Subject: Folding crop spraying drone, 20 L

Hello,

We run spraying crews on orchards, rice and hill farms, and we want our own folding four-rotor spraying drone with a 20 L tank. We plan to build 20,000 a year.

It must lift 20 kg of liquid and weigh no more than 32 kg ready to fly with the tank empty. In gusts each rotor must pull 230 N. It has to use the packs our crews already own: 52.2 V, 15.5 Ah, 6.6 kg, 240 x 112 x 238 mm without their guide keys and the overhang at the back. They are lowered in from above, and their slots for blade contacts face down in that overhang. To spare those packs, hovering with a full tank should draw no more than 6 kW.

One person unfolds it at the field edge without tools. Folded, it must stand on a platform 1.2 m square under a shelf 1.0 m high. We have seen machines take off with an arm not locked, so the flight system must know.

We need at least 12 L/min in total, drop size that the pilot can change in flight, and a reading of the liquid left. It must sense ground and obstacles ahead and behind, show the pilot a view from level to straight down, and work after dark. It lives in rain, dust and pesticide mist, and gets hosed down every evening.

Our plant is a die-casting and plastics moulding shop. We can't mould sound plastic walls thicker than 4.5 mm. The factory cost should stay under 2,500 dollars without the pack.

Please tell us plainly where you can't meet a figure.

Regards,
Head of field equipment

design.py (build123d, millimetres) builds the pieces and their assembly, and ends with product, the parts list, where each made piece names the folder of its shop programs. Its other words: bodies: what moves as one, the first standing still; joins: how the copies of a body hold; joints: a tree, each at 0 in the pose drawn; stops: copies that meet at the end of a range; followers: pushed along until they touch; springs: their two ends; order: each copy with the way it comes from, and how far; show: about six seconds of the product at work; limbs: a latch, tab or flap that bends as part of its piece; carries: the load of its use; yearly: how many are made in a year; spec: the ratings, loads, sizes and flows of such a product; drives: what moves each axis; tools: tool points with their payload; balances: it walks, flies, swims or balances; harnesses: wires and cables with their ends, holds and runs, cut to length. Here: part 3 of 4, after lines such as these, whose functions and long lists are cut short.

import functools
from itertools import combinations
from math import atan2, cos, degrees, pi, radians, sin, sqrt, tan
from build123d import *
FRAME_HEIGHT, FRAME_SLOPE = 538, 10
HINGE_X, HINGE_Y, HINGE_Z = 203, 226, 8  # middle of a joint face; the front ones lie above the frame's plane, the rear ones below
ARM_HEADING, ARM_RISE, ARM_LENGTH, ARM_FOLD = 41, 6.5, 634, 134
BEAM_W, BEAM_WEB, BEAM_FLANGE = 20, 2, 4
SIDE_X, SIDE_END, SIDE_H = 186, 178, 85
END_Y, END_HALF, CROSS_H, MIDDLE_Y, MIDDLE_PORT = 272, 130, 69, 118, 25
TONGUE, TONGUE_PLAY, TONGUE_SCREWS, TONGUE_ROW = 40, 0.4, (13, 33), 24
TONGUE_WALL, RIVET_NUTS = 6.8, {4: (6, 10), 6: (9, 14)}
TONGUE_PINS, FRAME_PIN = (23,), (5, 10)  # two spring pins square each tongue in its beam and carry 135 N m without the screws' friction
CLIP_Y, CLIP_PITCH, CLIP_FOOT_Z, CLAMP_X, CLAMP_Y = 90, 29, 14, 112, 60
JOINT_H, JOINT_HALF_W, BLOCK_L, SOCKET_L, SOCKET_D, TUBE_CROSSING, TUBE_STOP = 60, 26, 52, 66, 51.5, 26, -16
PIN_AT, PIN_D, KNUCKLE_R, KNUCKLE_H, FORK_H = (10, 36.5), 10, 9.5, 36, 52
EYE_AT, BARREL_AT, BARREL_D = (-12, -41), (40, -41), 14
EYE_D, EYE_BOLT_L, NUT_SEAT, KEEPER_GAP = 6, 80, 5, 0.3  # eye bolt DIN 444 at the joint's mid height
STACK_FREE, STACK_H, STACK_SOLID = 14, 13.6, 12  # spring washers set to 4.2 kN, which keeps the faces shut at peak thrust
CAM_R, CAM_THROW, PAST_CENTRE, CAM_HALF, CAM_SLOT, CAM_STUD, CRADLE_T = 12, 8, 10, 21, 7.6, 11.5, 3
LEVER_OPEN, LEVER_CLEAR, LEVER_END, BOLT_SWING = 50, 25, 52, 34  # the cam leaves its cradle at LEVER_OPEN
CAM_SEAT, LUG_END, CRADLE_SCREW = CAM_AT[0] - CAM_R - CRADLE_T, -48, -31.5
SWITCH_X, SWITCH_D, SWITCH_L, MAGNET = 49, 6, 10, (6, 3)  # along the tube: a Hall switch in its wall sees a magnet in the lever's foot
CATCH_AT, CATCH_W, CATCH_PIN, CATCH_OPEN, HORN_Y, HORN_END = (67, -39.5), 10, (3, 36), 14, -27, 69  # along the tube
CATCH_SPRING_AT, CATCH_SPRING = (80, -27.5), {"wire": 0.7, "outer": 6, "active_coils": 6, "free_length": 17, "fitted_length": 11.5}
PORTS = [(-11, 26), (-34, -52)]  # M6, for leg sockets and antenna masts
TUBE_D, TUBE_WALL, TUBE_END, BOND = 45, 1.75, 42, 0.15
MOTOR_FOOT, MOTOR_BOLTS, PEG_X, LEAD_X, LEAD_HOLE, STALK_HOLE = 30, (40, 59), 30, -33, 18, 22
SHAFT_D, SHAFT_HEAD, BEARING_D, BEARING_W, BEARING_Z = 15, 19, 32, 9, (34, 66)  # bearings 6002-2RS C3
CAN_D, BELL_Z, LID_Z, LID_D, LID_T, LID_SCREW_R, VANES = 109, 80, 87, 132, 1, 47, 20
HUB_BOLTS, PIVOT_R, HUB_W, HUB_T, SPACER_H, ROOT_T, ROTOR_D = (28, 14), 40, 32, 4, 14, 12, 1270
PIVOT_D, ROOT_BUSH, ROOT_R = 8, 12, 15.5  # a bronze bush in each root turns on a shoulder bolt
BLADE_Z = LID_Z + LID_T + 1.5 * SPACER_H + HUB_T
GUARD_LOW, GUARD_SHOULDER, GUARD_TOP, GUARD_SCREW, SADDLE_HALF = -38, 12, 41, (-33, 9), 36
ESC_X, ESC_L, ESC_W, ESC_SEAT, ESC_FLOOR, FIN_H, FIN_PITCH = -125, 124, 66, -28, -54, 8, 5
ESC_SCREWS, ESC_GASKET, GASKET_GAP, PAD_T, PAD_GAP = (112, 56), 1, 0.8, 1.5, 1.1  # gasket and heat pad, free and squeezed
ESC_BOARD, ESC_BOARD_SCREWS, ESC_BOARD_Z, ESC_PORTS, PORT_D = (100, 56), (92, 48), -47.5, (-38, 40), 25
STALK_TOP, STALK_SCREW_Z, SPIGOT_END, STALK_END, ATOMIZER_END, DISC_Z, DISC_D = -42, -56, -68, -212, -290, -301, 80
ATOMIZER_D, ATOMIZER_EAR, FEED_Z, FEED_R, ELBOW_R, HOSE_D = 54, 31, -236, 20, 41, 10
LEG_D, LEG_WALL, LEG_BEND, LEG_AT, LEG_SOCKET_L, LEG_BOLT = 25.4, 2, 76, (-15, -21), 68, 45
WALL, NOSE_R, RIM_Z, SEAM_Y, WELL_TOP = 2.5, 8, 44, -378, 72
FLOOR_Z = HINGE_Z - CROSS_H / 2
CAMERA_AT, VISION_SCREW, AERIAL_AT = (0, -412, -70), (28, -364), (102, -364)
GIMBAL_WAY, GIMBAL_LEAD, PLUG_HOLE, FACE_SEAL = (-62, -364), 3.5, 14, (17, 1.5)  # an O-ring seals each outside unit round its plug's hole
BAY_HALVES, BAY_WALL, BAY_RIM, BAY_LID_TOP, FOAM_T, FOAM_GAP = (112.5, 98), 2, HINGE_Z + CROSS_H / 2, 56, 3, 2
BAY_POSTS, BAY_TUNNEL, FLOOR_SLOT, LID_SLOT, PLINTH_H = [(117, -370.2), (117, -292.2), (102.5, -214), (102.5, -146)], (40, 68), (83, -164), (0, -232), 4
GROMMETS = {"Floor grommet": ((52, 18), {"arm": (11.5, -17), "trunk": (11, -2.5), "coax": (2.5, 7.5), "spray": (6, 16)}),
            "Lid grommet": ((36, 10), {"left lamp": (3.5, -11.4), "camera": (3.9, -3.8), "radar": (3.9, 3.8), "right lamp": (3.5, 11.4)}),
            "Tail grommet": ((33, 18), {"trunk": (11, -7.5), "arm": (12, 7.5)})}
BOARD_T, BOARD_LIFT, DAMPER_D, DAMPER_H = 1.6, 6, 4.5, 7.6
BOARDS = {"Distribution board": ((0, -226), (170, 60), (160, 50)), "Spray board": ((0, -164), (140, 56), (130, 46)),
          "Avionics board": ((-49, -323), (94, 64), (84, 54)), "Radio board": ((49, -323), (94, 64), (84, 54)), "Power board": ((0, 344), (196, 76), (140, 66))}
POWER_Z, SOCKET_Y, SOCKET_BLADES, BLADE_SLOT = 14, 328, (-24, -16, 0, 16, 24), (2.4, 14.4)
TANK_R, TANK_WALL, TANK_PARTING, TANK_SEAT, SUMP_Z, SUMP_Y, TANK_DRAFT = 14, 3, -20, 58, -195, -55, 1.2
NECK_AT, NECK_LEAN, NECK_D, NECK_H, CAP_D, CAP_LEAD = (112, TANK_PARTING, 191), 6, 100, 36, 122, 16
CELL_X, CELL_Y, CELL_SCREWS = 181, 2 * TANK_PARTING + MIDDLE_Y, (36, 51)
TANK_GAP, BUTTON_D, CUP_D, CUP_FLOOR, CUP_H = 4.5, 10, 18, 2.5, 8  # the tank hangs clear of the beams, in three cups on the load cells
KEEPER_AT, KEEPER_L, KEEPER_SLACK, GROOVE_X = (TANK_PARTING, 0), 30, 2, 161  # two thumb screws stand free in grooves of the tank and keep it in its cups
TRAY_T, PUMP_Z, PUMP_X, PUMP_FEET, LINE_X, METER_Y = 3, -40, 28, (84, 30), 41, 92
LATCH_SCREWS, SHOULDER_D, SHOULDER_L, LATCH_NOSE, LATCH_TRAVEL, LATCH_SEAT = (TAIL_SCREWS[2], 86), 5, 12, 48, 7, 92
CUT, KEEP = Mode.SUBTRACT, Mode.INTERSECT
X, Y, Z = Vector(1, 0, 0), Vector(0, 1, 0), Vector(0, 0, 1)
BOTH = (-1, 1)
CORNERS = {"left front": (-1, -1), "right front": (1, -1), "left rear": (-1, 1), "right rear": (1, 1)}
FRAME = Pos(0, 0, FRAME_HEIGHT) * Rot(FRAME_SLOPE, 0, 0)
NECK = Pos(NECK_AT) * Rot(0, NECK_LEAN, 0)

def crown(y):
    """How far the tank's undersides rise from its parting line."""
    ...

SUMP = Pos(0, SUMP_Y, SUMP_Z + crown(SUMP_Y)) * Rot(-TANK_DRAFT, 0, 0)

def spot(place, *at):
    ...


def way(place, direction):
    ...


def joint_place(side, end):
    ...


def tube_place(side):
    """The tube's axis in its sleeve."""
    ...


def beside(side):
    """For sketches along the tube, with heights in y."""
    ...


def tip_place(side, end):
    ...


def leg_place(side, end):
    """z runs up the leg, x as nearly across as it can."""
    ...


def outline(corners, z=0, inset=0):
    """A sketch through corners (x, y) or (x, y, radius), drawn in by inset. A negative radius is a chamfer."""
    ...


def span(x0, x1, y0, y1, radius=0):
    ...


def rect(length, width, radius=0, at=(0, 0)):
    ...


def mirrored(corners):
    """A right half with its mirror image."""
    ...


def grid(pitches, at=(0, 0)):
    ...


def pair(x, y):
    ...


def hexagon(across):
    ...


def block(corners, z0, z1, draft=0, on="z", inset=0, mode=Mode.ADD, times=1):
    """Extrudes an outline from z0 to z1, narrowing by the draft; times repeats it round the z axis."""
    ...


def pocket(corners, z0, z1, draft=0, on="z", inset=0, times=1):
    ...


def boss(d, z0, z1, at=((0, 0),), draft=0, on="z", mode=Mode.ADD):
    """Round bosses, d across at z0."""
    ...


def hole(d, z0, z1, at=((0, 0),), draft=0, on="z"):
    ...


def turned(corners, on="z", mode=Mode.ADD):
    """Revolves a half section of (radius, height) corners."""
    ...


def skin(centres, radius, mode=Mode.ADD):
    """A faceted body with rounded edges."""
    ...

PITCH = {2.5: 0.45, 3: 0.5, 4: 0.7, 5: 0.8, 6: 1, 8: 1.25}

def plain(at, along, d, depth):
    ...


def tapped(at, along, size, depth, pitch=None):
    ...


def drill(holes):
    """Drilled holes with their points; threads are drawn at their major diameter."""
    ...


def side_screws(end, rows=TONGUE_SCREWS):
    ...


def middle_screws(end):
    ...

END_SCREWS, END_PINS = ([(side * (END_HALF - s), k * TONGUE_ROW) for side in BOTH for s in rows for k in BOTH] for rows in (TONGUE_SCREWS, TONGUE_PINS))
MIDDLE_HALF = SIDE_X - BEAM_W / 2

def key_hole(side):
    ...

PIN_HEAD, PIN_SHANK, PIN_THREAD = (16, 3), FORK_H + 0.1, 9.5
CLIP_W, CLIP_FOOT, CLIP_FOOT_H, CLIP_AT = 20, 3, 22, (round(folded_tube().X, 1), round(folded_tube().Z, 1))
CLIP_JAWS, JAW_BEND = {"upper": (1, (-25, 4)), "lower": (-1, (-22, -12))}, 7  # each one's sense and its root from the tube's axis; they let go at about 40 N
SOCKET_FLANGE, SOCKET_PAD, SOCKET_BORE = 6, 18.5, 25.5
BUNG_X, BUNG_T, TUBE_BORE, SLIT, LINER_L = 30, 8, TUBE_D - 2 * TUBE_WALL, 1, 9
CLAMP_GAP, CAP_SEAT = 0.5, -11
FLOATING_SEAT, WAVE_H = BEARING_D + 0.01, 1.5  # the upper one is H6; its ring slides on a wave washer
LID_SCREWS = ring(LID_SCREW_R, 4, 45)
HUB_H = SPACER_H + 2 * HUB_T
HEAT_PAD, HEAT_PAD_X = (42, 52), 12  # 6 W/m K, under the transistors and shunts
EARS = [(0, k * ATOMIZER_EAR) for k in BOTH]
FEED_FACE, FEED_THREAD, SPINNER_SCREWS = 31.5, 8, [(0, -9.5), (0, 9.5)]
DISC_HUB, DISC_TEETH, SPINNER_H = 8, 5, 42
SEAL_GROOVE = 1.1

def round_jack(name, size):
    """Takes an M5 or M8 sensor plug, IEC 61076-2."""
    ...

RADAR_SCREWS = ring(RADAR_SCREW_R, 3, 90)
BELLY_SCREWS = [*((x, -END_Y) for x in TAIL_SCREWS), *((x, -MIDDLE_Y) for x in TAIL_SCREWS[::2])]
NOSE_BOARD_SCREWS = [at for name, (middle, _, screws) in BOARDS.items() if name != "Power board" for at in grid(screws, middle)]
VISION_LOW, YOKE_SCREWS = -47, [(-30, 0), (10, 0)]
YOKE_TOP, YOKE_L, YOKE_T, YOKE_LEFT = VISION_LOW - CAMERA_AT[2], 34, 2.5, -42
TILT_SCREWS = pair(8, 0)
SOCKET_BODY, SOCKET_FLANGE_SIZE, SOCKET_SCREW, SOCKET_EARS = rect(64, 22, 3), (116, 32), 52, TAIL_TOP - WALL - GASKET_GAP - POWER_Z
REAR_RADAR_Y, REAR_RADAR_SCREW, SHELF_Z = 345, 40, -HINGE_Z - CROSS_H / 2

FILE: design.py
# ---- Tank and pumps
def seated(x, y, z):
    return x, y, z + TANK_R + crown(y)


TANK_HEAD = [seated(187, TANK_PARTING, TANK_SEAT), seated(184, -59, TANK_SEAT), seated(72, -172, TANK_SEAT), seated(184, 90, TANK_SEAT), seated(160, 114, TANK_SEAT),
             (184, TANK_PARTING, 166), (158, TANK_PARTING, 183), (72, -170, 104), (72, -146, 162), (76, -106, 181), (180, 90, 138), (160, 114, 136), (156, 48, 181)]
WELL_X, WELL_Y = (beam - BEAM_W / 2 - TANK_GAP - TANK_R for beam in (SIDE_X, MIDDLE_Y))
TANK_WELL = [*((x, y, z) for x, y in [(WELL_X, TANK_PARTING), (WELL_X - 1.5, -72), (135, -WELL_Y), (WELL_X - 2, 70), (135, WELL_Y)] for z in (80, -45)),
             seated(48, TANK_PARTING, SUMP_Z), seated(46, -WELL_Y, SUMP_Z)]
NECK_WAIST, WAIST_Z = 2.5, 14  # carries the basket strainer under the seal


def tank_body(inset, neck=NECK_H):
    with BuildPart() as body:
        skin(TANK_HEAD, TANK_R - inset)
        skin(TANK_WELL, TANK_R - inset)
        fillet(body.edges(Select.NEW), 2 + inset)
        r = NECK_D / 2 - inset
        turned([(0, -42), (r + 7, -42), (r + 6, 4.5 - inset / 2, 6 - inset), (r - NECK_WAIST, 11 - inset / 2, 3 + inset),
                (r - NECK_WAIST, WAIST_Z + 0.4 * inset, -0.5 - inset), (r, WAIST_Z + 3 + 0.4 * inset), (r, neck), (0, neck)], on=NECK)
        fillet(body.edges(Select.NEW), 1 + inset)
        floor = KEEPER_AT[1] - 3 - KEEPER_SLACK
        for k in BOTH:
            pocket([(k * GROOVE_X, floor, 3), (k * SIDE_X, floor), (k * SIDE_X, floor + 36), (k * GROOVE_X, floor + 13, 6)], -MIDDLE_Y, MIDDLE_Y, on="y", inset=-inset)
    return body.part


# The neck has four starts, each with a ramped entry and a stop
RIDGE_Z, RIDGE_H, RIDGE_TURN, RIDGE_RAMP, STARTS = 25, 3, 52, 9, 4
LUG_AT, LUG_W, LUG_T, CAP_TURN = 12, 16, 3, 64


def neck_thread():
    r = NECK_D / 2

    def section(angle):
        share = min(1, (RIDGE_TURN + RIDGE_RAMP - angle) / RIDGE_RAMP)
        z, crest = RIDGE_Z + CAP_LEAD * angle / 360, r - 0.2 + share * (RIDGE_H + 0.2)
        return Rot(0, 0, angle) * (Plane.XZ * outline([(r - 1, z + 0.4 - share), (crest, z + 1 - share), (crest, z + 1.8), (r - 1, z + 3.6)]))

    with BuildPart(mode=Mode.PRIVATE) as start:
        loft([section(RIDGE_TURN * k / 6) for k in range(7)])
        loft([section(RIDGE_TURN), section(RIDGE_TURN + RIDGE_RAMP)])
        block([(r - 1, -2.4), (r + RIDGE_H + 0.1, -2), (r + RIDGE_H + 0.1, 2), (r - 1, 2.4)], RIDGE_Z - 5, RIDGE_Z + 4)
    return [NECK * Rot(0, 0, 360 * k / STARTS) * start.part for k in range(STARTS)]


def make_tank():
    with BuildPart() as tank:
        add([tank_body(0), *neck_thread()])
        add(tank_body(TANK_WALL, NECK_H + 1), mode=CUT)
        drill(TANK_HOLES)
    return tank.part


TANK_HOLES = [plain(SUMP.position, way(SUMP, Z), 25, 14)]
CAP_GASKET, CAP_RING, GASKET_BORE, VENT_D = 3, NECK_D - 14, NECK_D - 16, 5
BREATHER_D, BREATHER_H, BREATHER_SEAT = 16, 8, 6  # a one-way valve under the vent lets air in and no liquid out
CAP_SEAT_Z = NECK_H + 0.7 * CAP_GASKET
CAP_BORE = NECK_D / 2 + RIDGE_H + 0.5
CAP_INSIDE = [(CAP_D / 2 - WALL, -22), (CAP_D / 2 - WALL - 0.4, -7.5), (CAP_BORE + 2.6, -7.5), (CAP_BORE + 2.3, -19), (CAP_BORE + 0.2, -19), (CAP_BORE, 0),
              (CAP_RING / 2 + 0.1, 0), (CAP_RING / 2, -3), (CAP_RING / 2 - 1.6, -3), (CAP_RING / 2 - 1.7, 0), (39.5, 0), (37.5, 3), (17, 3), (16, 6),
              (BREATHER_D / 2 + 2, 6), (BREATHER_D / 2 + 1.8, -1), (BREATHER_D / 2, -1, -0.5), (BREATHER_D / 2, BREATHER_SEAT), (3, BREATHER_SEAT), (VENT_D / 2, 12)]
LUG_TOP, LUG_SLOPE = RIDGE_Z + CAP_LEAD * LUG_AT / 360 - 0.4 - CAP_SEAT_Z, degrees(atan2(CAP_LEAD, pi * NECK_D))
LUGS = [Rot(0, 0, LUG_AT + 360 * k / STARTS) for k in range(STARTS)]


def lug_plan(margin):
    r, half = NECK_D / 2 + 0.4 - margin, LUG_W / 2 + margin
    return [(r - 0.6, -half), (CAP_BORE + 0.1, -half), (CAP_BORE + 0.7, 0), (CAP_BORE + 0.1, half), (r - 0.6, half), (r + 0.5, 0, r)]

def lug_windows(mode):
    for lug in LUGS:
        with BuildPart(mode=Mode.PRIVATE) as window:
            block(lug_plan(0.4), LUG_TOP - 1, WALL + 1, -0.8, on=lug)
            pocket(rect(200, 50), 0, -5, on=lug * Pos(0, 0, LUG_TOP) * Rot(LUG_SLOPE, 0, 0))
        add(window.part, mode=mode)


def make_filler_cap():
    """z is 0 on the gasket."""
    r = CAP_D / 2
    with BuildPart() as cap:
        turned([(5, 12, -0.6), (5.3, 8.5), (18, 8.5), (19, 5.5), (39, 5.5), (41, WALL), (r - 4.6, WALL, -1), (r - 4, -5), (r - 0.5, -5, -1), (r, -22), *CAP_INSIDE])
        block(span(r - 1.5, r + 3, -11, 11, 1.5), -22, -8, 2, times=6)
        for lug in LUGS:
            block(lug_plan(0), LUG_TOP + 1, LUG_TOP - LUG_T, 1, on=lug)
        lug_windows(CUT)  # four lugs cored from above run under the neck's starts
    return cap.part


def make_breather():
    with BuildPart() as valve:
        boss(BREATHER_D, 0, 2 - BREATHER_H)
        boss(BREATHER_D - 2, 2 - BREATHER_H, -BREATHER_H, draft=60)
        hole(BREATHER_D - 4, 0, -3)
    return valve.part


def make_tank_cup():
    with BuildPart() as cup:
        turned([(0, 0), (CUP_D / 2, 0), (CUP_D / 2 - 0.3, -CUP_H), (BUTTON_D / 2 + 1.2, -CUP_H, -0.8), (BUTTON_D / 2 + 1, -CUP_FLOOR), (0, -CUP_FLOOR)])
    return cup.part


def make_tank_keeper():
    with BuildPart() as keeper:
        turned([(0, -KEEPER_L), (3, -KEEPER_L, -0.7), (3, 0), (12, 0, -0.5), (12, 5, -0.5), (0, 5)])
    return keeper.part


def make_cap_gasket():
    with BuildPart() as gasket:
        boss(NECK_D, 0, CAP_GASKET)
        hole(GASKET_BORE, 0, CAP_GASKET)
    return gasket.part


def make_filler_strainer():
    r = NECK_D / 2 - TANK_WALL - 1
    with BuildPart() as basket:
        outside = [(r - 8, -25), (r - NECK_WAIST, WAIST_Z + 1.1), (r, WAIST_Z + 4.1), (r, NECK_H - 0.6)]
        turned([(0, -25), *outside, (r - 1, NECK_H - 0.6), *((x - 1, z + 1) for x, z in outside[2::-1]), (0, -24)])
        pocket([(8, -1), (34, -5), (34, 5), (8, 1)], -26, -23, times=12)
    return basket.part


WELL_END, WELL_BORE, TRAY_BOSS, SEAL_X = -66, 34.5, -14, 22
PUMP_SCREWS, METER_SCREWS = grid((2 * PUMP_FEET[0], 2 * PUMP_FEET[1])), pair(64, METER_Y)
TRAY = mirrored([(96, -40, 10), (96, 40, 10), (74, METER_Y + 14, 10)])
TRAY_HOLES = [tapped((0, 0, WELL_END), Z, 36, 12, 1.5)]


def port_core(side, mode):
    with BuildPart(mode=Mode.PRIVATE) as core:
        block(span(side * 20.6, side * (PUMP_X - 2.5), -9.8, 9.8, 1), 0, PUMP_Z + 7.5, 1)
        hole(21, -40, 40, [(0, PUMP_Z)], on="x")
    add(core.part, mode=mode)


def pump_port(side, mode):
    """A bore with a lead-in, and 9 of land round the pump's O-ring."""
    turned([(0, 12), (8, 12), (8, PUMP_X - 2), (8.8, PUMP_X - 0.4), (8.8, 140), (0, 140)], on=Pos(0, 0, PUMP_Z) * Rot(0, side * 90, 0), mode=mode)


def make_pump_tray(moulded=False):
    """Welded under the sump: the strainer's well, with a port for each pump, and a ribbed shelf for pumps and meter."""
    with BuildPart() as tray:
        block(TRAY, 0, -11, 1)
        pocket(TRAY, -11, -TRAY_T, 1, inset=2.5)
        for x, _ in pair(14, 0):
            block(span(x - 1.1, x + 1.1, 14, METER_Y + 13), -2, -11, 1)
        boss(42.5, -2, WELL_END, draft=0.6)
        with BuildPart():
            block([(-12.6, -2), (12.6, -2), (11.6, PUMP_Z - 11.8, 11.7), (-11.6, PUMP_Z - 11.8, 11.7)], -40, 40, on="x")
            block(rect(2 * PUMP_X + 0.5, 40), -2, WELL_END, 0.55, mode=KEEP)
        for k in BOTH:
            port_core(k, CUT)
            pump_port(k, CUT)
        boss(8, -2, TRAY_BOSS, [*PUMP_SCREWS, *METER_SCREWS], 1)
        hole(2.8, TRAY_BOSS, -TRAY_T, [*PUMP_SCREWS, *METER_SCREWS], 0.5)
        hole(WELL_BORE, WELL_END, 0, draft=0.6)
        if not moulded:
            drill(TRAY_HOLES)
    return tray.part


def make_sump_strainer():
    with BuildPart() as strainer:
        turned([(0, -5), (22, -5, 1), (22, 0), (18, 0), (18, 9), (14, 9), (14, -WELL_END - 1), (12.3, -WELL_END - 1), (12.3, 2.5 - WELL_END), (11.3, 2.5 - WELL_END),
                (11.3, -WELL_END - 2), (13, -WELL_END - 3), (13, 2), (0, 2)])
        block(rect(36, 5, 2), -5, -14)
        pocket(span(10, 16, -3, 3), 14, 56, times=8)
    return strainer.part


def union(x, y0, y1, z=0):
    """A hose tail with its union nut, for hose 10 x 6.5."""
    boss(15, y0, y1, [(x, z)], on="y")


def pump(side):
    """Along x from the strainer's well; the outlet leaves the volute aft, off centre."""
    with BuildPart() as case:
        turned([(5.5, 16), (7.9, 16, -0.4), (7.9, SEAL_X - 1), (6.8, SEAL_X - 1), (6.8, SEAL_X + 1), (7.9, SEAL_X + 1), (7.9, PUMP_X),
                (11, PUMP_X), (11, 29), (25, 29, 3), (25, 56), (22, 58), (22, 122, 4), (0, 122), (0, 74), (13, 74), (13, 49), (21, 49), (21, 34), (5.5, 34)], on=Rot(0, side * 90, 0))
        boss(5, side * 75, side * 38, on="x")
        block(rect(18, 2 * PUMP_FEET[1] + 12, 3, (side * PUMP_FEET[0], 0)), TRAY_BOSS - PUMP_Z, TRAY_BOSS - PUMP_Z - 3)
        block(rect(18, 20, at=(side * PUMP_FEET[0], 0)), TRAY_BOSS - PUMP_Z - 1, 18)
        union(side * LINE_X, 21, 40, 10)
        hole(7, 10, 40, [(side * LINE_X, 10)], on="y")
        hole(3.8, 20, 30, [(side * PUMP_FEET[0], k * PUMP_FEET[1]) for k in BOTH])
        round_jack("Left pump" if side < 0 else "Right pump", 8)
    return case.part


def make_left_pump():
    return pump(-1)


def make_right_pump():
    return pump(1)


def make_impeller():
    with BuildPart() as impeller:
        turned([(2.53, 45), (19.5, 45), (19.5, 47.5), (12, 47.5), (12, 73.9), (2.53, 73.9)])
        block([(6, 0), (13, 3), (17, 9), (16, 10), (12, 4.5), (6, 1.5)], 45, 36, times=6)
    return impeller.part


LINE_Z, METER_HALF, VALVE_L = PUMP_Z + 10, 16, 42


def make_flow_meter():
    with BuildPart() as meter:
        block(rect(112, 2 * METER_HALF, 4), TRAY_BOSS, LINE_Z - 16)
        block(rect(140, 14, 4), TRAY_BOSS, TRAY_BOSS - 3)
        for x, _ in pair(LINE_X, 0):
            union(x, -METER_HALF, -METER_HALF - 10, LINE_Z)
        hole(7, -30, 30, pair(LINE_X, LINE_Z), on="y")
        hole(12, METER_HALF, METER_HALF - 10, pair(LINE_X, LINE_Z), on="y")
        hole(3.8, TRAY_BOSS, TRAY_BOSS - 3, [(x, 0) for x, _ in METER_SCREWS])
        round_jack("Flow meter", 5)
    return meter.part


def make_valve():
    with BuildPart() as valve:
        boss(12, -8, 0, on="y")
        block(span(-11, 11, 0, 30, 3), -11, 11)
        boss(24, -11, -42, [(0, 15)])
        union(0, 30, VALVE_L)
        hole(7, -8, VALVE_L, on="y")
        round_jack("Valve", 5)
    return valve.part


CELL_H, CELL_TOP = 11, TANK_SEAT + crown(CELL_Y) - SIDE_H / 2
CELLS = [FRAME * Pos(0, -MIDDLE_Y, SIDE_H / 2) * Rot(0, 0, 180), *(FRAME * Pos(side * CELL_X, CELL_Y, SIDE_H / 2) * Rot(0, 0, 90) for side in BOTH)]


def make_load_cell():
    """A bending beam, screwed down at its far end. Under an overload its button's end comes down on the frame."""
    with BuildPart() as cell:
        block([(-6, 0.4), (6, 0.4), (6, 2), (31, 2), (31, 0), (58, 0), (58, CELL_H), (12, CELL_H), (12, 7.5), (-6, 7.5)], -5, 5, on="y")
        pocket(span(15, 29, 4, 9, 2.4), -7, 7, on="y")
        turned([(0, 7), (BUTTON_D / 2, 7), (BUTTON_D / 2, CELL_TOP - CUP_FLOOR - 0.3, 0.8), (1.5, CELL_TOP - CUP_FLOOR), (0, CELL_TOP - CUP_FLOOR)])
        hole(4.5, 0, CELL_H, [(x, 0) for x in CELL_SCREWS])
    return cell.part


# ---- Standard parts
HEADS = {"ISO4762": {3: (5.5, 3, 2.5), 4: (7, 4, 3), 5: (8.5, 5, 4), 6: (10, 6, 5)}, "TAPPING": {2.9: (5.5, 2.4, 2), 3.5: (6.6, 2.9, 2.5)},
         "ISO7380": {3: (5.7, 1.65, 2), 4: (7.6, 2.2, 2.5), 5: (9.5, 2.75, 3), 6: (10.5, 3.3, 4), 8: (14, 4.4, 5)}}  # across, high, key


def screw(standard, d, length):
    across, high, key = HEADS[standard][d]
    crest = [(across / 2, 0.9 * high), (0.45 * across, high)] if standard == "ISO4762" else [(across / 2, 0.25 * high), (0.4 * across, 0.7 * high), (0.25 * across, high)]
    tip = [(0.1 * d, -length), (d / 2, 0.8 * d - length)] if standard == "TAPPING" else [(0.38 * d, -length), (d / 2, 0.12 * d - length)]
    with BuildPart() as part:
        turned([(0, -length), *tip, (d / 2, 0), (across / 2, 0), *crest, (0, high)])
        pocket(hexagon(key), high, 0.45 * high)
    return part.part


def nut(d, across, high, collar=0):
    with BuildPart() as part:
        block(hexagon(across), 0, high)
        if collar:
            boss(0.94 * across, high, collar, draft=18)
        hole(d, 0, high + collar)
    return part.part


def washer(bore, across, thick):
    with BuildPart() as part:
        boss(across, 0, thick)
        hole(bore, 0, thick)
    return part.part


def slug(across, thick):
    with BuildPart() as part:
        boss(across, 0, thick)
    return part.part


def rivet_nut(d):
    return washer(d, RIVET_NUTS[d][0], -RIVET_NUTS[d][1])


def spring_pin(d, length):
    return washer(d / 2, d + 0.04, length)


def coil(sizes):
    return washer(sizes["outer"] - 2 * sizes["wire"], sizes["outer"], sizes["fitted_length"])


def o_ring(bore, cord):
    with BuildPart() as part:
        Torus((bore + cord) / 2, cord / 2)
    return part.part


def make_gimbal_grommet():
    bore, r = GIMBAL_LEAD / 2, PLUG_HOLE / 2
    with BuildPart() as part:
        turned([(bore, -2), (r + 2, -2, -0.8), (r + 2, 0), (r + 0.6, 0), (r + 0.6, WALL), (r + 1.2, WALL), (r, WALL + 2), (bore, WALL + 2)])
    return part.part


def make_board_damper():
    lip = (DAMPER_H - BOARD_T) / 2
    with BuildPart() as part:
        turned([(1.5, 0), (3.5, 0, -0.6), (3.5, lip), (DAMPER_D / 2, lip), (DAMPER_D / 2, lip + BOARD_T), (3.5, lip + BOARD_T), (3.5, DAMPER_H, -0.6), (1.5, DAMPER_H)])
    return part.part


CLAMP_DROP = 13


def make_cable_clamp():
    with BuildPart() as clamp:
        block(span(-6, 6, -5, 19, 2), 0, -2)
        block(span(-4, 4, -5, 5), -1, -6)
        boss(17, -5, 5, [(0, -CLAMP_DROP)], on="y")
        hole(14.2, -5, 5, [(0, -CLAMP_DROP)], on="y")
        hole(4.5, 0, -2, [(0, 13)])
    return clamp.part


# ---- Parts list
EXTRUDED, DIE_CAST, NYLON = ("aluminium 6061-T6", "#232426 paint"), ("aluminium A380", "#232426 paint"), ("PA6-GF30", "#202123 plastic")
GREY, LAMINATE, BLACK = ("PC-ABS", "#79828d plastic"), ("FR4", "green plastic"), "#202123 plastic"
SPRING_WIRE, EPDM, FOAM = ("stainless steel 304", "stainless steel"), ("rubber EPDM", "black rubber"), ("foam", "black rubber")
MADE = {
    "Left side beam": EXTRUDED, "Right side beam": EXTRUDED, "End beam": EXTRUDED, "Middle beam": EXTRUDED, "Hinge bracket": DIE_CAST, "Controller carrier": EXTRUDED, "Camera yoke": EXTRUDED,
    "Left hoop": EXTRUDED, "Right hoop": EXTRUDED, "Left front socket": DIE_CAST, "Right front socket": DIE_CAST, "Left rear socket": DIE_CAST, "Right rear socket": DIE_CAST,
    "Left sleeve": DIE_CAST, "Right sleeve": DIE_CAST, "Left lever": DIE_CAST, "Right lever": DIE_CAST, "Motor saddle": DIE_CAST, "Front mount cap": DIE_CAST, "Rear mount cap": DIE_CAST,
    "Stator base": DIE_CAST, "Motor bell": DIE_CAST, "Hub spacer": DIE_CAST, "Controller sink": DIE_CAST, "Radar base": ("aluminium A380", "#2e3338 paint"),
    "Hinge pin": ("stainless steel 304", "stainless steel"), "Latch barrel": ("stainless steel 303", "stainless steel"), "Motor shaft": ("stainless steel 420", "stainless steel"),
    "Fan lid": ("aluminium 5052-H32", "#4d4e52 paint"), "Hub plate": ("aluminium 6061-T6", "#55565a paint"),
    "Anticlockwise blade": ("PA6-GF30", "#8b8c90 plastic"), "Clockwise blade": ("PA6-GF30", "#8b8c90 plastic"),
    "Anticlockwise core": ("PA6-GF30", "#8b8c90 plastic"), "Clockwise core": ("PA6-GF30", "#8b8c90 plastic"),
    "Left guard": NYLON, "Right guard": NYLON, "Stalk": NYLON, "Atomizer housing": NYLON, "Atomizer disc": NYLON, "Disc ring": NYLON, "Battery guide": NYLON, "Battery latch": NYLON, "Antenna mast": NYLON,
    "Arm clip": NYLON,  # its jaws hold the folded tube with about 40 N
    "Safety catch": NYLON, "Cam cradle": NYLON, "Catch spring": SPRING_WIRE, "Battery spring": SPRING_WIRE,
    "Controller gasket": EPDM, "Front bung": EPDM, "Rear bung": EPDM, "Cap gasket": ("foam", "white plastic"), "Heat pad": ("silicone", "#8fa3b8 plastic"),
    "Nose shell": GREY, "Nose belly": GREY, "Front cover": GREY, "Radome": ("ASA", "#747b82 plastic"), "Tail housing": GREY, "Tail cover": GREY,
    "Bay lid": GREY, "Bay gasket": FOAM, "Tail gasket": FOAM, "Socket gasket": EPDM, **dict.fromkeys(GROMMETS, EPDM),
    "Tank": ("HDPE", "#c3bfca plastic"), "Pump tray": ("HDPE", BLACK), "Tank cup": ("HDPE", BLACK), "Filler cap": ("PP", BLACK),
    "Controller board": LAMINATE, **dict.fromkeys(BOARDS, LAMINATE),
}


def thread(d, start, stop, male=False, pitch=None):
    return {"male": male, "d": d, "pitch": pitch or PITCH[d], "from": tuple(start), "to": tuple(stop)}


def unit(name, grams, finish=BLACK, material="PA6-GF30", threads=(), **more):
    return {"bought": name, "grams": grams, "finish": finish, "material": material, **({"threads": list(threads)} if threads else {}), **more}


MOTOR = "frameless brushless outrunner motor 100 x 28, 59 rpm/V, 52 V 4600 W"
SPINNER = "sealed brushless motor 28 x 42 with driver, 52 V 120 W 12000 rpm"
PUMP = "magnetic-drive impeller pump with brushless motor and driver, 52 V 100 W 12 L/min"
GIMBAL = "sealed pilot camera with H.265 Ethernet output, tilt gimbal motor and angle sensor, 12 V 4 W"
STAINLESS = ("stainless steel", "stainless steel 304")
STEM = [thread(10, (0, 0, 0), (0, 0, -10), True, 0.75)]
BOUGHT = {
    **dict.fromkeys(("Front tube", "Rear tube"), unit("carbon fibre tube 45 x 41.5, cut and drilled", 250, "#26282c plastic", "carbon fibre")),
    "Stator": unit(MOTOR, 760, "copper", "electrical steel M270-35A"), "Magnet ring": unit(MOTOR, 295, "#1d1e20 paint", "mild steel S235"),
    "Bearing inner ring": {"bought": "BEARING 6002"}, "Bearing outer ring": {"bought": "BEARING 6002"},  # 2RS, clearance C3
    "Thrust washer": unit("large washer ISO 7093 M6", 2.8, *STAINLESS), "Pin washer": {"bought": "ISO7089 M6"},
    "Pump seal": {"bought": "ORING 13x1.5", "material": "rubber FKM"}, "Tube plug": unit(f"ribbed sealing plug for tube {TUBE_D}", 4, material="LDPE"),
    "Port liner": unit(f"nylon sleeve {PORT_D} x {PORT_D - 1} x {LINER_L}", 0.4, material="PA6"),
    "Lead grommet": unit(f"split rubber sealing insert {LEAD_HOLE}", 2, *EPDM[::-1]), "Stalk grommet": unit(f"split rubber sealing insert {STALK_HOLE}, two ways", 3, *EPDM[::-1]),
    "Bearing spacer": unit("ground spacer sleeve 15.2 x 19 x 23", 18, *STAINLESS), "Wave spring": unit("bearing preload wave washer 26 x 31.5 x 0.4, 3 free, 100 N", 1, *STAINLESS),
    "Blade bolt": unit(f"button head shoulder bolt {PIVOT_D} x {HUB_H}, M6", 15, *STAINLESS, [thread(6, (0, 0, -HUB_H), (0, 0, -HUB_H - 11), True)]),
    "Blade bush": unit(f"sintered bronze plain bearing ISO 2795 {PIVOT_D} x {ROOT_BUSH} x {ROOT_T}", 5, "bronze", "sintered bronze"),
    "Shoulder screw": unit(f"shoulder screw {SHOULDER_D} x {SHOULDER_L}, M4", 4, *STAINLESS, [thread(4, (0, 0, 0), (0, 0, -8), True)]),
    **{f"Rivet nut M{d}": unit(f"knurled blind rivet nut M{d} with flush head", grams, *STAINLESS, [thread(d, (0, 0, -3), (0, 0, -RIVET_NUTS[d][1]))]) for d, grams in ((4, 1.3), (6, 3.8))},
    "Tank keeper": unit(f"knurled thumb screw DIN 653 M6x{KEEPER_L}", 23, *STAINLESS, [thread(6, (0, 0, 0), (0, 0, -KEEPER_L), True)]),
    "Breather": unit(f"weld-in PP breather {BREATHER_D} with FKM umbrella, opens inward at 5 mbar", 2, material="PP"),
    "Blade washer": unit("acetal thrust washer 8.4 x 30 x 1", 0.9, "white plastic", "acetal (POM)"), "Hinge bush": unit("flanged polymer plain bearing 10 x 12 x 17", 1.1, BLACK, "acetal (POM)"),
    "Swing bolt": unit(f"eye bolt DIN 444 LB M{EYE_D}x{EYE_BOLT_L}, A2-70", 21, *STAINLESS, [thread(EYE_D, (12, 0, 0), (EYE_BOLT_L, 0, 0), True)]),
    "Spring stack": unit(f"eight conical spring washers DIN 6796 M{EYE_D}, four nested pairs in series, {STACK_FREE} free", 12, STAINLESS[0], "stainless spring steel 301"),
    "Lever magnet": {"bought": "MAGNET {}x{}".format(*MAGNET)},
    **{name: unit("coiled spring pin ISO 8748 {}x{}".format(*size), grams, *STAINLESS) for name, size, grams in (("Latch pin", (EYE_D, JOINT_H), 10), ("Catch pin", CATCH_PIN, 1.5), ("Frame pin", FRAME_PIN, 1.2))},
    "Latch switch": unit(f"potted Hall switch {SWITCH_D} x {SWITCH_L}, 25 mT, 3.3 V", 2),
    "Atomizer motor": unit(SPINNER, 90, "#1d1e20 paint", "aluminium 6061-T6", [thread(3, (*at, 0), (*at, 6)) for at in SPINNER_SCREWS]),
    "Atomizer spindle": unit(SPINNER, 7, *STAINLESS, [thread(4, (0, 0, DISC_Z - ATOMIZER_END - WALL + 0.3), (0, 0, DISC_Z - ATOMIZER_END - WALL - 6), True)]),
    "Feed elbow": unit("push-in elbow 10 mm, stainless M8x1 stud with sealant", 12, "#b9cfc8 plastic", "PP", [thread(8, (FEED_FACE, 0, 0), (FEED_FACE - FEED_THREAD, 0, 0), True, 1)]),
    "Left lamp": unit("twin LED floodlight 12 V 6 W, left", 20, "#33343c plastic", "aluminium A380", STEM, inside="chrome"),
    "Right lamp": unit("twin LED floodlight 12 V 6 W, right", 20, "#33343c plastic", "aluminium A380", STEM, inside="chrome"),
    "Front radar": unit("phased array radar module 24 GHz, 12 V 12 W", 260, "aluminium", "aluminium 6061-T6", [thread(4, (*at, 0), (*at, 9)) for at in RADAR_SCREWS]),
    "Rear radar": unit("sealed phased array radar 24 GHz, 12 V 8 W", 210, GREY[1], "ASA", [thread(4, (*at, 0), (*at, -9)) for at in pair(REAR_RADAR_SCREW, 0)]),
    "Upper stereo camera": unit("sealed stereo depth camera, 130 base, 12 V 3 W", 45),
    "Lower stereo camera": unit("sealed stereo depth camera, 124 base, 12 V 4 W", 150, threads=[
        *(thread(4, (*at, FLOOR_Z - WALL), (*at, FLOOR_Z - WALL - 9)) for at in pair(*VISION_SCREW)), *(thread(3, (x, CAMERA_AT[1], VISION_LOW), (x, CAMERA_AT[1], VISION_LOW + 7)) for x, _ in YOKE_SCREWS)]),
    "Tilt motor": unit(GIMBAL, 24, material="aluminium 6061-T6", threads=[thread(3, (YOKE_LEFT + YOKE_T, *at), (-34, *at)) for at in TILT_SCREWS]), "Pilot camera": unit(GIMBAL, 38),
    "Link aerial": unit("dipole antenna 2.4 GHz, M6 stem", 10, threads=[thread(6, (0, 0, 0), (0, 0, 9), True)]),
    "Satellite antenna": unit("GNSS helix antenna, M10 stem", 35, GREY[1], "ASA", STEM),
    "Battery": unit("lithium smart battery 14S 52.2 V 15.5 Ah 250 A with power switch, fuse, protection and thermistor", 6600, "#6d747e plastic", "PC-ABS V0"),
    "Battery socket": unit("polarised blade battery connector 60 V 250 A", 70, material="PBT-GF30 V0", threads=[thread(4, (*at, SOCKET_EARS), (*at, SOCKET_EARS - 7)) for at in pair(SOCKET_SCREW, 0)]),
    "Left pump": unit(PUMP, 300, material="PP-GF30"), "Right pump": unit(PUMP, 300, material="PP-GF30"), "Impeller": unit(PUMP, 40, "white plastic", "PP-GF30"),
    "Flow meter": unit("two-channel electromagnetic flow meter 12 V 2 W", 170, material="PP-GF30", threads=[thread(12, (x, METER_HALF, z), (x, METER_HALF - 10, z), pitch=1) for x, z in pair(LINE_X, LINE_Z)]),
    "Valve": unit("solenoid valve 12 V 5 W, normally shut", 70, material="PP-GF30", threads=[thread(12, (0, 0, 0), (0, -8, 0), True, 1)]),
    "Sump strainer": unit("suction strainer 50 mesh on a sealed M36x1.5 plug", 28, material="PP", threads=[thread(36, (0, 0, 0), (0, 0, 9), True, 1.5)]),
    "Filler strainer": unit("basket strainer 92 x 60", 22, "white plastic", "PP"),
    "Load cell": unit("beam load cell 30 kg with load button and overload stop", 25, "aluminium", "aluminium 7075-T6"),
    "Gimbal grommet": unit(f"split rubber sealing grommet {PLUG_HOLE} for cable {GIMBAL_LEAD}", 1.5, *EPDM[::-1]), "Face seal": {"bought": "ORING {}x{}".format(*FACE_SEAL), "material": "rubber EPDM"},
    "Board damper": unit("silicone damping grommet M3", 0.3, "#8fa3b8 plastic", "silicone"), "Cable clamp": unit("screw-mount cable clamp 14", 2, material="PA6"),
    "Locknut M4": {"bought": "ISO10511 M4"}, "Locknut M5": {"bought": "ISO7040 M5"}, "Locknut M6": {"bought": "ISO7040 M6"},
    "Thin nut M6": {"bought": "ISO4035 M6"}, "Thin nut M10": {"bought": "ISO4035 M10x0.75"},
}
OWN_THREADS = {
    "Hinge pin": [thread(6, (0, 0, -PIN_SHANK - 1.2), (0, 0, -PIN_SHANK - PIN_THREAD), True)],
}

# ---- Assembly: every copy's place and body, the joins, joints and the order of fitting
PLACES, SCREWS = {}, {}
bodies, joins, joints, stops, limbs, drives, springs, followers = {"frame": []}, [], [], [], [], [], [], []


def put(piece, place, body="frame"):
    """Places a copy and gives its name."""
    PLACES.setdefault(piece, []).append(place)
    bodies.setdefault(body, []).append(name := f"{piece}-{len(PLACES[piece])}")
    return name


def step(what, place=None, comes=Z, travel=20):
    """A step of the order: what comes from that side of the place."""
    names = [what] if isinstance(what, str) else list(what)
    return {"put": names} if place is None else {"put": names, "from": way(place, comes), "travel": travel}


def group(name, steps, place, comes, travel):
    return [{"group": name, "steps": steps}, step("@" + name, place, comes, travel)]


def facing(at, normal):
    return Plane(at, z_dir=normal).location


def fasten(standard, d, length, place, seats, head=Z, body="frame"):
    """Screws with their heads on these seats, and the step that drives them."""
    piece = {"ISO4762": "Cap screw M", "ISO7380": "Button screw M", "TAPPING": "Tapping screw "}[standard] + f"{d}x{length}"
    SCREWS[piece] = (standard, d, length)
    return step([put(piece, place * facing(seat, head), body) for seat in seats], place, head, length + 2)


def rivet_nuts(beam, place, seats, head, size=4):
    nuts = [put(f"Rivet nut M{size}", place * facing(seat, head)) for seat in seats]
    joins.extend([nut, beam, "crimp"] for nut in nuts)  # drawn without the bulge that setting gives them
    return step(nuts, place, head, RIVET_NUTS[size][1] + 2)


def frame_pins(bracket, place, seats, head):
    pins = [put("Frame pin", place * facing(seat, -head)) for seat in seats]
    joins.extend([pin, bracket, "press"] for pin in pins)
    return step(pins, place, head, FRAME_PIN[1] + 2)


def locked(screws, into):
    """Every machine screw without a locknut is set in locking compound. The joins name it at the motors and rotors only"""
    joins.extend([name, into, "glue"] for name in screws["put"])
    return screws


def level(points, z):
    return [(x, y, z) for x, y in points]


def hinge(name, on, place, axis=Z, **more):
    joints.append({"name": name, "type": "hinge", "on": on, "moves": name, "at": place.position, "axis": way(place, axis), **more})


def rear_clamp(side):
    return FRAME * Pos(side * CLAMP_X, END_Y, -HINGE_Z - CROSS_H / 2) * Rot(0, 0, side * 35) * Pos(0, -13)


def fit_frame():
    ends = {}
    for end in BOTH:
        beam = FRAME * Pos(0, end * END_Y, -end * HINGE_Z) * Rot(180 * (end > 0), 0, 0)
        ends[end] = [step(put("End beam", beam))]
        for side in BOTH:
            joint = joint_place(side, end)
            ends[end].append(step(bracket := put("Hinge bracket", joint), FRAME, X * side, TONGUE + 5))
            for k in BOTH:
                ends[end].append(step(bush := put("Hinge bush", joint * facing((*PIN_AT, k * KNUCKLE_H / 2), Z * k)), joint, Z * k, 16))
                joins.append([bush, bracket, "press"])
            ends[end].append(frame_pins(bracket, beam, [(x, -BEAM_W / 2, z) for x, z in END_PINS if x * side > 0], -Y))
        ends[end].append(fasten("ISO7380", 6, 10, beam, [(x, -BEAM_W / 2, z) for x, z in END_SCREWS], -Y))
    steps = [*ends[-1], step([put("Left side beam", FRAME * Pos(-SIDE_X, 0)), put("Right side beam", FRAME * Pos(SIDE_X, 0))], FRAME, Y, TONGUE + 5), *group("rear frame", ends[1], FRAME, Y, TONGUE + 5),
             step([put("Middle beam", FRAME * Pos(0, end * MIDDLE_Y, -end * HINGE_Z) * Rot(180 * (end > 0), 0, 0)) for end in BOTH], FRAME, Z, 100)]
    for side in BOTH:
        face, beam = side * (SIDE_X + BEAM_W / 2), "Left side beam-1" if side < 0 else "Right side beam-1"
        steps.append(rivet_nuts(beam, FRAME, [(face, *KEEPER_AT)], X * side, 6))
        steps += [frame_pins(f"Hinge bracket-{1 + (side > 0) + 2 * (end > 0)}", FRAME, [(face, *at) for at in side_screws(end, TONGUE_PINS)], X * side) for end in BOTH]
        steps.append(fasten("ISO7380", 6, 10, FRAME, [(face, *at) for end in BOTH for at in side_screws(end)], X * side))
        steps.append(fasten("ISO4762", 5, 12, FRAME, [(side * (MIDDLE_HALF + BEAM_WEB), *at) for end in BOTH for at in middle_screws(end)], X * side))
        for end in BOTH:
            clip = FRAME * Plane((face, end * CLIP_Y, end * CLIP_FOOT_Z), x_dir=X * side, z_dir=Y * (-side * end)).location
            clamp = FRAME * Pos(side * SIDE_X, end * CLAMP_Y, -SIDE_H / 2) * Rot(0, 0, 180 * (end > 0))
            steps += [rivet_nuts(beam, clip, [(0, 0, k * CLIP_PITCH / 2) for k in BOTH], X),
                      step(put("Arm clip", clip), clip, X), fasten("ISO7380", 4, 12, clip, [(CLIP_FOOT - 0.1, 0, k * CLIP_PITCH / 2) for k in BOTH], X),
                      step(put("Cable clamp", clamp), clamp, -Z), fasten("ISO7380", 4, 8, clamp, [(0, 13, -2)], -Z)]
    for cell in CELLS:
        steps += [step(put("Load cell", cell), cell), fasten("ISO7380", 4, 16, cell, [(x, 0, CELL_H) for x in CELL_SCREWS])]
    return steps


def fit_hoop(side, hand):
    steps, bolts = [step(put(f"{hand} hoop", Location()))], []
    for end, where in zip(BOTH, ("front", "rear")):
        leg, down = leg_place(side, end), side * end
        steps += [step(put(f"{hand} {where} socket", leg), leg, Z, LEG_SOCKET_L), fasten("ISO4762", 5, 45, leg, [(0, end * SOCKET_PAD, -LEG_BOLT)], Y * end),
                  step(put("Locknut M5", leg * facing((0, -end * SOCKET_PAD, -LEG_BOLT), Y * -end)), leg, Y * -end, 12)]
        bolts.append(fasten("ISO4762", 6, 16, joint_place(side, end), level(PORTS, down * (JOINT_H / 2 + SOCKET_FLANGE)), Z * down))
    return [*group(f"{hand.lower()} landing gear", steps, FRAME, -Z, 40), *bolts]


def fit_motor(corner, tip, arm):
    rotor = f"{corner} rotor"
    base, stator = put("Stator base", tip, arm), put("Stator", tip, arm)
    hub = hub_place(corner)
    bell, can, shaft = (put(piece, hub, rotor) for piece in ("Motor bell", "Magnet ring", "Motor shaft"))
    joins.extend([[stator, base, "glue"], [can, bell, "glue"], [shaft, bell, "press"]])
    steps = [step(base)]
    for z, k in zip(BEARING_Z, BOTH):
        outer, inner = put("Bearing outer ring", tip * Pos(0, 0, z), arm), put("Bearing inner ring", tip * Pos(0, 0, z), rotor)
        joins.extend([[inner, shaft, "press"], *[[outer, base, "press"]] * (k < 0)])
        steps.append(step([outer, inner], tip, Z * k))
    steps.insert(2, step([put("Bearing spacer", tip * Pos(0, 0, BEARING_Z[0] + BEARING_W), rotor), put("Wave spring", tip * Pos(0, 0, BEARING_Z[1] - WAVE_H), arm)], tip, Z, 40))
    spinning = [step(bell), step(can, tip, -Z), step(shaft, tip, Z, 60), step(put("Fan lid", hub * Pos(0, 0, LID_Z), rotor), tip),
                locked(fasten("ISO7380", 3, 6, hub, level(LID_SCREWS, LID_Z + LID_T), body=rotor), bell)]
    steps += [step(stator, tip, Z, 35), *group(f"{corner} bell", spinning, tip, Z, 50), step(put("Thrust washer", tip * Pos(0, 0, BEARING_Z[0] - 1.6), rotor), tip, -Z),
              locked(fasten("ISO7380", 6, 12, tip, [(0, 0, BEARING_Z[0] - 1.6)], -Z, rotor), shaft)]
    hinge(rotor, arm, tip)
    drives.append({"joint": rotor, "by": [stator, can], "rated": 8, "peak": 18, "speed": 15000, "brake": False})
    return group(f"{corner} motor", steps, tip, Z, 20)


def fit_controller(corner, box, arm):
    sink, pad = put("Controller sink", box, arm), put("Heat pad", box * Pos(HEAT_PAD_X, 0, ESC_BOARD_Z - PAD_T), arm)
    joins.append([pad, sink, "glue"])  # the pad is self-adhesive
    steps = [step(sink), step(pad, box, Z, 25), step(put("Controller board", box * Pos(0, 0, ESC_BOARD_Z), arm), box, Z, 25),
             fasten("ISO7380", 3, 6, box, level(grid(ESC_BOARD_SCREWS), ESC_BOARD_Z + BOARD_T), body=arm), step(put("Controller gasket", box * Pos(0, 0, ESC_SEAT - ESC_GASKET), arm), box)]
    return [*group(f"{corner} controller", steps, box, -Z, 30), fasten("ISO4762", 3, 30, box, level(grid(ESC_SCREWS), ESC_FLOOR), -Z, arm)]


def atomizer_place(side):
    return tip_place(side, 1) * Rot(0, 0, -90 * side)


def fit_atomizer(corner, side, arm):
    at, disc = atomizer_place(side), f"{corner.split()[0]} atomizer"
    floor = at * Pos(0, 0, ATOMIZER_END + WALL)
    motor = [put("Atomizer motor", floor, arm), put("Atomizer spindle", floor, disc)]
    plate, rim = put("Atomizer disc", at * Pos(0, 0, DISC_Z), disc), put("Disc ring", at * Pos(0, 0, DISC_Z + DISC_TEETH), disc)
    joins.append([rim, plate, "weld"])
    steps = [step(put("Atomizer housing", at, arm)), step(motor, at, Z, 100), fasten("ISO7380", 3, 6, at, level(SPINNER_SCREWS, ATOMIZER_END), -Z, arm),
             step(put("Feed elbow", at * Pos(0, 0, FEED_Z), arm), at, X), step(put("Stalk", at, arm), at), fasten("TAPPING", 2.9, 9.5, at, level(EARS, STALK_END - WALL), -Z, arm),
             *group(f"{disc} disc", [step(plate), step(rim, at)], at, -Z, 20), step(put("Locknut M4", at * facing((0, 0, DISC_Z), -Z), disc), at, -Z, 10)]
    hinge(disc, arm, floor)
    drives.append({"joint": disc, "by": motor, "rated": 0.08, "peak": 0.15, "speed": 72000, "brake": False})
    return [*group(f"{corner} sprayer", steps, at, -Z, 35), *(fasten("ISO7380", 4, 8, at, [(0, k * 16.35, STALK_SCREW_Z)], Y * k, arm) for k in BOTH)]

def bung_place(side, end):
    """The harness's way lies uppermost."""
    return joint_place(side, end) * tube_place(side) * Pos(BUNG_X, 0) * Rot(0, 90, 0) * Rot(0, 0, 180 * (end > 0 and side > 0))


def stalk_grommet_place(side):
    return tip_place(side, 1) * Rot(180, 0, 0)


def switch_place(side, end):
    return joint_place(side, end) * beside(side) * Pos(SWITCH_X, 0, 0.3 - TUBE_D / 2)


def fit_latch(corner, bracket, root, cradle):
    side, end = CORNERS[corner]
    joint, (bolt, slider, handle, pawl) = joint_place(side, end), (f"{corner} {body}" for body in ("bolt", "barrel", "lever", "catch"))
    tube, barrel = joint * tube_place(side), joint * Pos(*BARREL_AT)
    cam, catch, magnet = put("Left lever" if side < 0 else "Right lever", joint, handle), put("Safety catch", tube, pawl), put("Lever magnet", tube * facing((SWITCH_X, -SOCKET_D / 2 - 0.3, 0), -Y), handle)
    spring, axle = put("Catch spring", seat := tube * facing((*CATCH_SPRING_AT, 0), -Y), handle), put("Catch pin", tube * Pos(*CATCH_AT, -CATCH_PIN[1] / 2), handle)
    eye, trunnion, pivot = put("Swing bolt", joint * Pos(*EYE_AT), bolt), put("Latch barrel", barrel, slider), put("Latch pin", joint * Pos(*EYE_AT, -JOINT_H / 2))
    # The barrel slides on the bolt against the spring washers; the thin nut keeps them loaded while the latch is open.
    keeper, stack, locknut = (put(piece, barrel * Plane((x, 0, 0), x_dir=Z, z_dir=X * x).location, bolt)
                              for piece, x in (("Thin nut M6", -NUT_SEAT - KEEPER_GAP), ("Spring stack", NUT_SEAT), ("Locknut M6", NUT_SEAT + STACK_H)))
    joins.extend([[pivot, bracket, "press"], [axle, cam, "press"], [magnet, cam, "glue"], [keeper, eye, "glue"]])
    hinge(bolt, "frame", joint * Pos(*EYE_AT), -Z, range=[0, BOLT_SWING], after={handle: LEVER_OPEN}, holds_by="hand")
    joints.append({"name": slider, "type": "slide", "on": bolt, "moves": slider, "at": barrel.position, "axis": way(joint, X), "range": [-KEEPER_GAP, STACK_H - STACK_SOLID]})
    hinge(handle, slider, barrel, -Z, range=[0, LEVER_END], after={pawl: CATCH_OPEN}, holds_by=[cam, cradle])
    hinge(pawl, handle, tube * Pos(*CATCH_AT), -Z, range=[0, CATCH_OPEN])
    followers.append({"joint": slider, "between": [cam, cradle], "toward": -1})
    springs.append({"copy": stack, "from": [slider, spot(barrel, NUT_SEAT, 0)], "to": [bolt, spot(barrel, NUT_SEAT + STACK_H, 0)]})
    stops.append({"joint": slider, "at": -KEEPER_GAP, "between": [trunnion, keeper]})
    followers.append({"joint": bolt, "between": [cam, root], "pushed": True})  # the sleeve's studs keep the cam over its cradle, so the bolt swings as the lever turns
    springs.append({"copy": spring, "from": [pawl, seat.position], "to": [handle, spot(seat, 0, 0, CATCH_SPRING["fitted_length"])]})
    stops.extend({"joint": pawl, "at": at, "between": [catch, cam]} for at in (0, CATCH_OPEN))
    steps = [step(cam), step([magnet, spring], joint, Y), step(catch, joint, Y, 25), step(axle, tube, Z, 42), step(trunnion, joint, Z, 45),
             step(stack, joint, Y), step(locknut, joint, Y), *group(f"{corner} eye", [step(eye), step(keeper, joint, X, 35)], joint, -X, 45)]
    hooked = {"put": [f"@{corner} latch"], "path": [way(joint, X * 4), way(joint, (4, -30, 0))]}
    return [{"group": f"{corner} latch", "steps": steps}, hooked, step(pivot, FRAME, Z, JOINT_H + 5)]


def spring_jaws(corner, tube):
    """The folding tube bends both jaws of its clip aside."""
    side, end = CORNERS[corner]
    number = 2 * (side > 0) + 1 + (end < 0)
    clip, place, (x, y) = f"Arm clip-{number}", PLACES["Arm clip"][number - 1], CLIP_AT
    for jaw, (k, (a, b)) in CLIP_JAWS.items():
        low, high = sorted((y + b, y + k * TUBE_D))
        box = [(x + a - 3.5, low, -CLIP_W), (x + TUBE_D, high, CLIP_W)]
        limbs.append({"name": (name := f"{corner} {jaw} jaw"), "of": clip, "box": box, "at": spot(place, x + a, y + b), "axis": way(place, Z * k), "range": [0, JAW_BEND]})
        followers.append({"joint": name, "between": [name, tube], "toward": -1})


def fit_arm(corner, number):
    side, end = CORNERS[corner]
    joint, tip, arm, up = joint_place(side, end), tip_place(side, end), f"{corner} arm", -side * end
    box, bracket = tip * Pos(ESC_X, 0), f"Hinge bracket-{number}"
    tube, carrier, root = put("Front tube" if end < 0 else "Rear tube", tip, arm), put("Controller carrier", box, arm), put("Left sleeve" if side < 0 else "Right sleeve", joint, arm)
    saddle, cradle, switch = put("Motor saddle", tip, arm), put("Cam cradle", joint, arm), put("Latch switch", switch_place(side, end), arm)
    stopper, lid = put("Front bung" if end < 0 else "Rear bung", bung_place(side, end), arm), put("Tube plug", tip * facing((TUBE_END, 0, 0), X), arm)
    grommets = [put("Lead grommet", tip * Pos(LEAD_X, 0), arm), *([put("Stalk grommet", stalk_grommet_place(side), arm)] if end > 0 else [])]
    liners = [put("Port liner", box * Pos(x, 0, ESC_SEAT), arm) for x in ESC_PORTS]
    joins.extend([liner, carrier, "glue"] for liner in liners)
    joins.extend([*([piece, tube, "glue"] for piece in (carrier, root, switch)), *([piece, tube, "press"] for piece in (stopper, lid, *grommets))])
    steps = [step(tube), step(switch, joint, -Y), step(carrier, tip, X, 240), step(liners, tip, -Z), step(root, tip, -X, 90), step(grommets[0], tip),
             fasten("ISO7380", 5, 8, joint, [key_hole(side)["at"]], Y, arm), step(cradle, joint, -Y, 25),
             fasten("ISO7380", 3, 8, joint, [(CAM_SEAT + CRADLE_T - 0.2, CRADLE_SCREW, 0)], X, arm), step(saddle, tip, Z, 30),
             *fit_motor(corner, tip, arm), *(step(insert, tip, -Z) for insert in grommets[1:]), step(put("Front mount cap" if end < 0 else "Rear mount cap", tip, arm), tip, -Z, 30),
             locked(fasten("ISO4762", 5, 50, tip, level(grid(MOTOR_BOLTS), CAP_SEAT), -Z, arm), f"Stator base-{number}"),  # 2 N m: they close the clamp on the carbon tube
             *(fit_atomizer(corner, side, arm) if end > 0 else []), *fit_controller(corner, box, arm), step(stopper, tip, -X, 70), step(lid, tip, X, 10)]
    for k, guard in zip(BOTH, ("Right guard", "Left guard")):
        steps += [step(put(guard, tip, arm), tip, Y * k, 70), fasten("ISO4762", 4, 10, tip, [(GUARD_SCREW[0], k * (SADDLE_HALF + 0.1 + WALL), GUARD_SCREW[1])], Y * k, arm)]
    pin = joint * facing((*PIN_AT, up * FORK_H / 2), Z * up)
    latch = fit_latch(corner, bracket, root, cradle)
    hinge(arm, "frame", joint * Pos(*PIN_AT), range=[0, ARM_FOLD], after=before_folding(corner), holds_by=[bodies[f"{corner} lever"][0], cradle])
    spring_jaws(corner, tube)
    stops.append({"joint": arm, "at": 0, "between": [root, bracket]})
    return [*group(f"{corner} boom", steps, joint, X, 40), step(put("Hinge pin", pin, arm), pin, Z, 72), step(put("Pin washer", pin * Pos(0, 0, -PIN_SHANK - 1.6), arm), pin, -Z, 12),
            step(put("Locknut M6", pin * facing((0, 0, -PIN_SHANK - 1.6), -Z), arm), pin, -Z, 12), *latch]


PROPELLER_POSE = {"left front": (84, 88, -94.5), "right front": (77, 61, -113), "left rear": (77, 82, -101), "right rear": (6, 116, -66)}
BLADE_SWING, BLADE_FOLD, FOLDED_SPLAY, ARM_PASSING = 111, 86, 14, 105


def fit_propeller(corner):
    side, end = CORNERS[corner]
    tip, rotor, hub = tip_place(side, end), f"{corner} rotor", hub_place(corner)
    low, high = LID_Z + LID_T + SPACER_H, BLADE_Z + SPACER_H / 2
    pivots = [hub * Rot(0, 0, 180 * k) * Pos(PIVOT_R, 0, BLADE_Z) for k in range(2)]
    under, over = ([put("Blade washer", pivot * Pos(0, 0, z), rotor) for pivot in pivots] for z in (-SPACER_H / 2, ROOT_T / 2))
    hand, blades, cores, bushes = "Anticlockwise" if side == end else "Clockwise", [], [], []
    for k, pivot in enumerate(pivots):
        swung, name = blade_angle(corner, k), f"{corner} blade {k + 1}"
        blades.append(put(f"{hand} blade", pivot * Rot(0, 0, swung), name))
        cores.append(put(f"{hand} core", pivot * Rot(0, 0, swung), name))
        bushes.append(put("Blade bush", pivot * Pos(0, 0, -ROOT_T / 2), name))
        joins.extend([[blades[k], cores[k], "overmould"], [bushes[k], blades[k], "press"], [bushes[k], cores[k], "press"]])
        other = blade_angle(corner, 1 - k)
        clear = {"after": {f"{corner} blade {2 - k}": -other}} if abs(other) > BLADE_FOLD else {}  # a folded blade lies in its mate's way
        hinge(name, rotor, pivot, range=[-BLADE_SWING - swung, BLADE_SWING - swung], holds_by=[over[k], blades[k]], **clear)
    moulded = [s for k in range(2) for s in group(f"{corner} moulding {k + 1}", [step(cores[k]), step(blades[k], tip)], tip, Z, 20)]
    steps = [step(put("Hub plate", hub * Pos(0, 0, low), rotor)), step([put("Hub spacer", hub * Pos(0, 0, low + HUB_T), rotor), *under], tip), *moulded, step(bushes, tip), step(over, tip),
             step(put("Hub plate", hub * Pos(0, 0, high), rotor), tip), step([put("Blade bolt", hub * Pos(x, y, high + HUB_T), rotor) for x, y in pair(PIVOT_R, 0)], tip, Z, 36),
             *(step([put(piece, hub * facing((x, y, z), -Z), rotor) for x, y in pair(PIVOT_R, 0)], tip, -Z, 14) for piece, z in (("Pin washer", low), ("Locknut M6", low - 1.6)))]
    return [step(put("Hub spacer", hub * Pos(0, 0, LID_Z + LID_T), rotor), tip), *group(f"{corner} propeller", steps, tip, Z, 30),
            locked(fasten("ISO7380", 4, 45, hub, level(grid(HUB_BOLTS), high + HUB_T), body=rotor), bodies[rotor][0])]


def hub_angle(corner):
    side, end = CORNERS[corner]
    return PROPELLER_POSE[corner][0] - end * (90 - side * (90 - ARM_HEADING))


def hub_place(corner):
    return tip_place(*CORNERS[corner]) * Rot(0, 0, hub_angle(corner))


def blade_angle(corner, k):
    return (PROPELLER_POSE[corner][1 + k] - PROPELLER_POSE[corner][0] - 180 * k + 180) % 360 - 180


def unlatched(corner, splay):
    """The arm's latch open and both blades together, so many degrees outboard of the arm."""
    side, end = CORNERS[corner]
    return {f"{corner} rotor": (270 - side * end * splay - hub_angle(corner)) % 360 - 180, f"{corner} lever": LEVER_CLEAR, f"{corner} bolt": BOLT_SWING,
            **{f"{corner} blade {k + 1}": fold - blade_angle(corner, k) for k, fold in enumerate((BLADE_FOLD, -BLADE_FOLD))}}


def before_folding(corner):
    """The rear arms open first and fold last, under front arms that wait at ARM_PASSING; this keeps the weight over the skids.
    Only the last stretch of a front arm, from there into its clip, needs the rear one folded."""
    front, rear = (f"{corner.split()[0]} {where}" for where in ("front", "rear"))
    if corner == rear:
        return {**unlatched(front, FOLDED_SPLAY), **unlatched(rear, 110), f"{front} arm": ARM_PASSING}
    return {**unlatched(front, FOLDED_SPLAY), **unlatched(rear, 165), f"{rear} arm": ARM_FOLD}


def board_place(name):
    middle = BOARDS[name][0]
    return FRAME * (Pos(*middle, POWER_Z) * Rot(0, 180, 0) if name == "Power board" else Pos(*middle, FLOOR_Z + BOARD_LIFT + (name == "Avionics board") * (DAMPER_H - BOARD_T) / 2))


def floor_slot(side):
    return FRAME * Pos(side * FLOOR_SLOT[0], FLOOR_SLOT[1], FLOOR_Z - WALL) * Rot(0, 0, 90)


def face_seal(y, z):
    return step(put("Face seal", FRAME * Pos(0, y, z - SEAL_GROOVE / 2)), FRAME)


def fit_belly():
    camera, low = FRAME * Pos(CAMERA_AT), FLOOR_Z - WALL
    gimbal = [put("Tilt motor", camera), put("Pilot camera", camera, "camera tilt")]
    vision = [step(put("Lower stereo camera", FRAME)), step(put("Camera yoke", camera), FRAME, -Z), fasten("ISO7380", 3, 8, camera, level(YOKE_SCREWS, YOKE_TOP - YOKE_T), -Z),
              step(gimbal, FRAME, -Z, 40), fasten("ISO7380", 3, 6, camera, [(YOKE_LEFT, *at) for at in TILT_SCREWS], -X)]
    hinge("camera tilt", "frame", camera, X, range=[-25, 90 - FRAME_SLOPE])
    drives.append({"joint": "camera tilt", "by": gimbal, "rated": 0.02, "peak": 0.05, "speed": 90, "brake": False})
    seat, soft = FLOOR_Z + BOARD_LIFT, grid(*BOARDS["Avionics board"][::-2])
    # The dampers keep the motors' whine from the gyro; notch filters that follow the rotors' speeds take out the blades' beat.
    avionics = [step(put("Avionics board", board_place("Avionics board"))), step([put("Board damper", FRAME * Pos(*at, seat)) for at in soft], FRAME, Z, 10)]
    steps = [step(put("Nose belly", FRAME)),
             step([put("Link aerial", FRAME * Pos(*at, low)) for at in pair(*AERIAL_AT)], FRAME, -Z), step([put("Thin nut M6", FRAME * Pos(*at, FLOOR_Z)) for at in pair(*AERIAL_AT)], FRAME, Z, 75),
             *group("vision set", [*vision, face_seal(VISION_SCREW[1], low)], FRAME, -Z, 40), fasten("ISO7380", 4, 8, FRAME, level(pair(*VISION_SCREW), FLOOR_Z)),
             step([put(f"{name} board", board_place(f"{name} board")) for name in ("Distribution", "Spray", "Radio")], FRAME, Z, 110),
             fasten("TAPPING", 2.9, 8, FRAME, level([at for at in NOSE_BOARD_SCREWS if at not in soft], seat + BOARD_T)),
             *group("avionics", avionics, FRAME, Z, 110), fasten("TAPPING", 2.9, 13, FRAME, level(soft, seat + DAMPER_H)), step(put("Gimbal grommet", FRAME * Pos(*GIMBAL_WAY, low)), FRAME, -Z)]
    joins.append([gasket := put("Bay gasket", FRAME * Pos(0, 0, BAY_RIM)), "Nose belly-1", "glue"])  # the foam is self-adhesive
    return [*group("belly", steps, FRAME, -Z, 110), fasten("ISO7380", 4, 8, FRAME, level(BELLY_SCREWS, low), -Z), step(gasket, FRAME, Z, 40)]
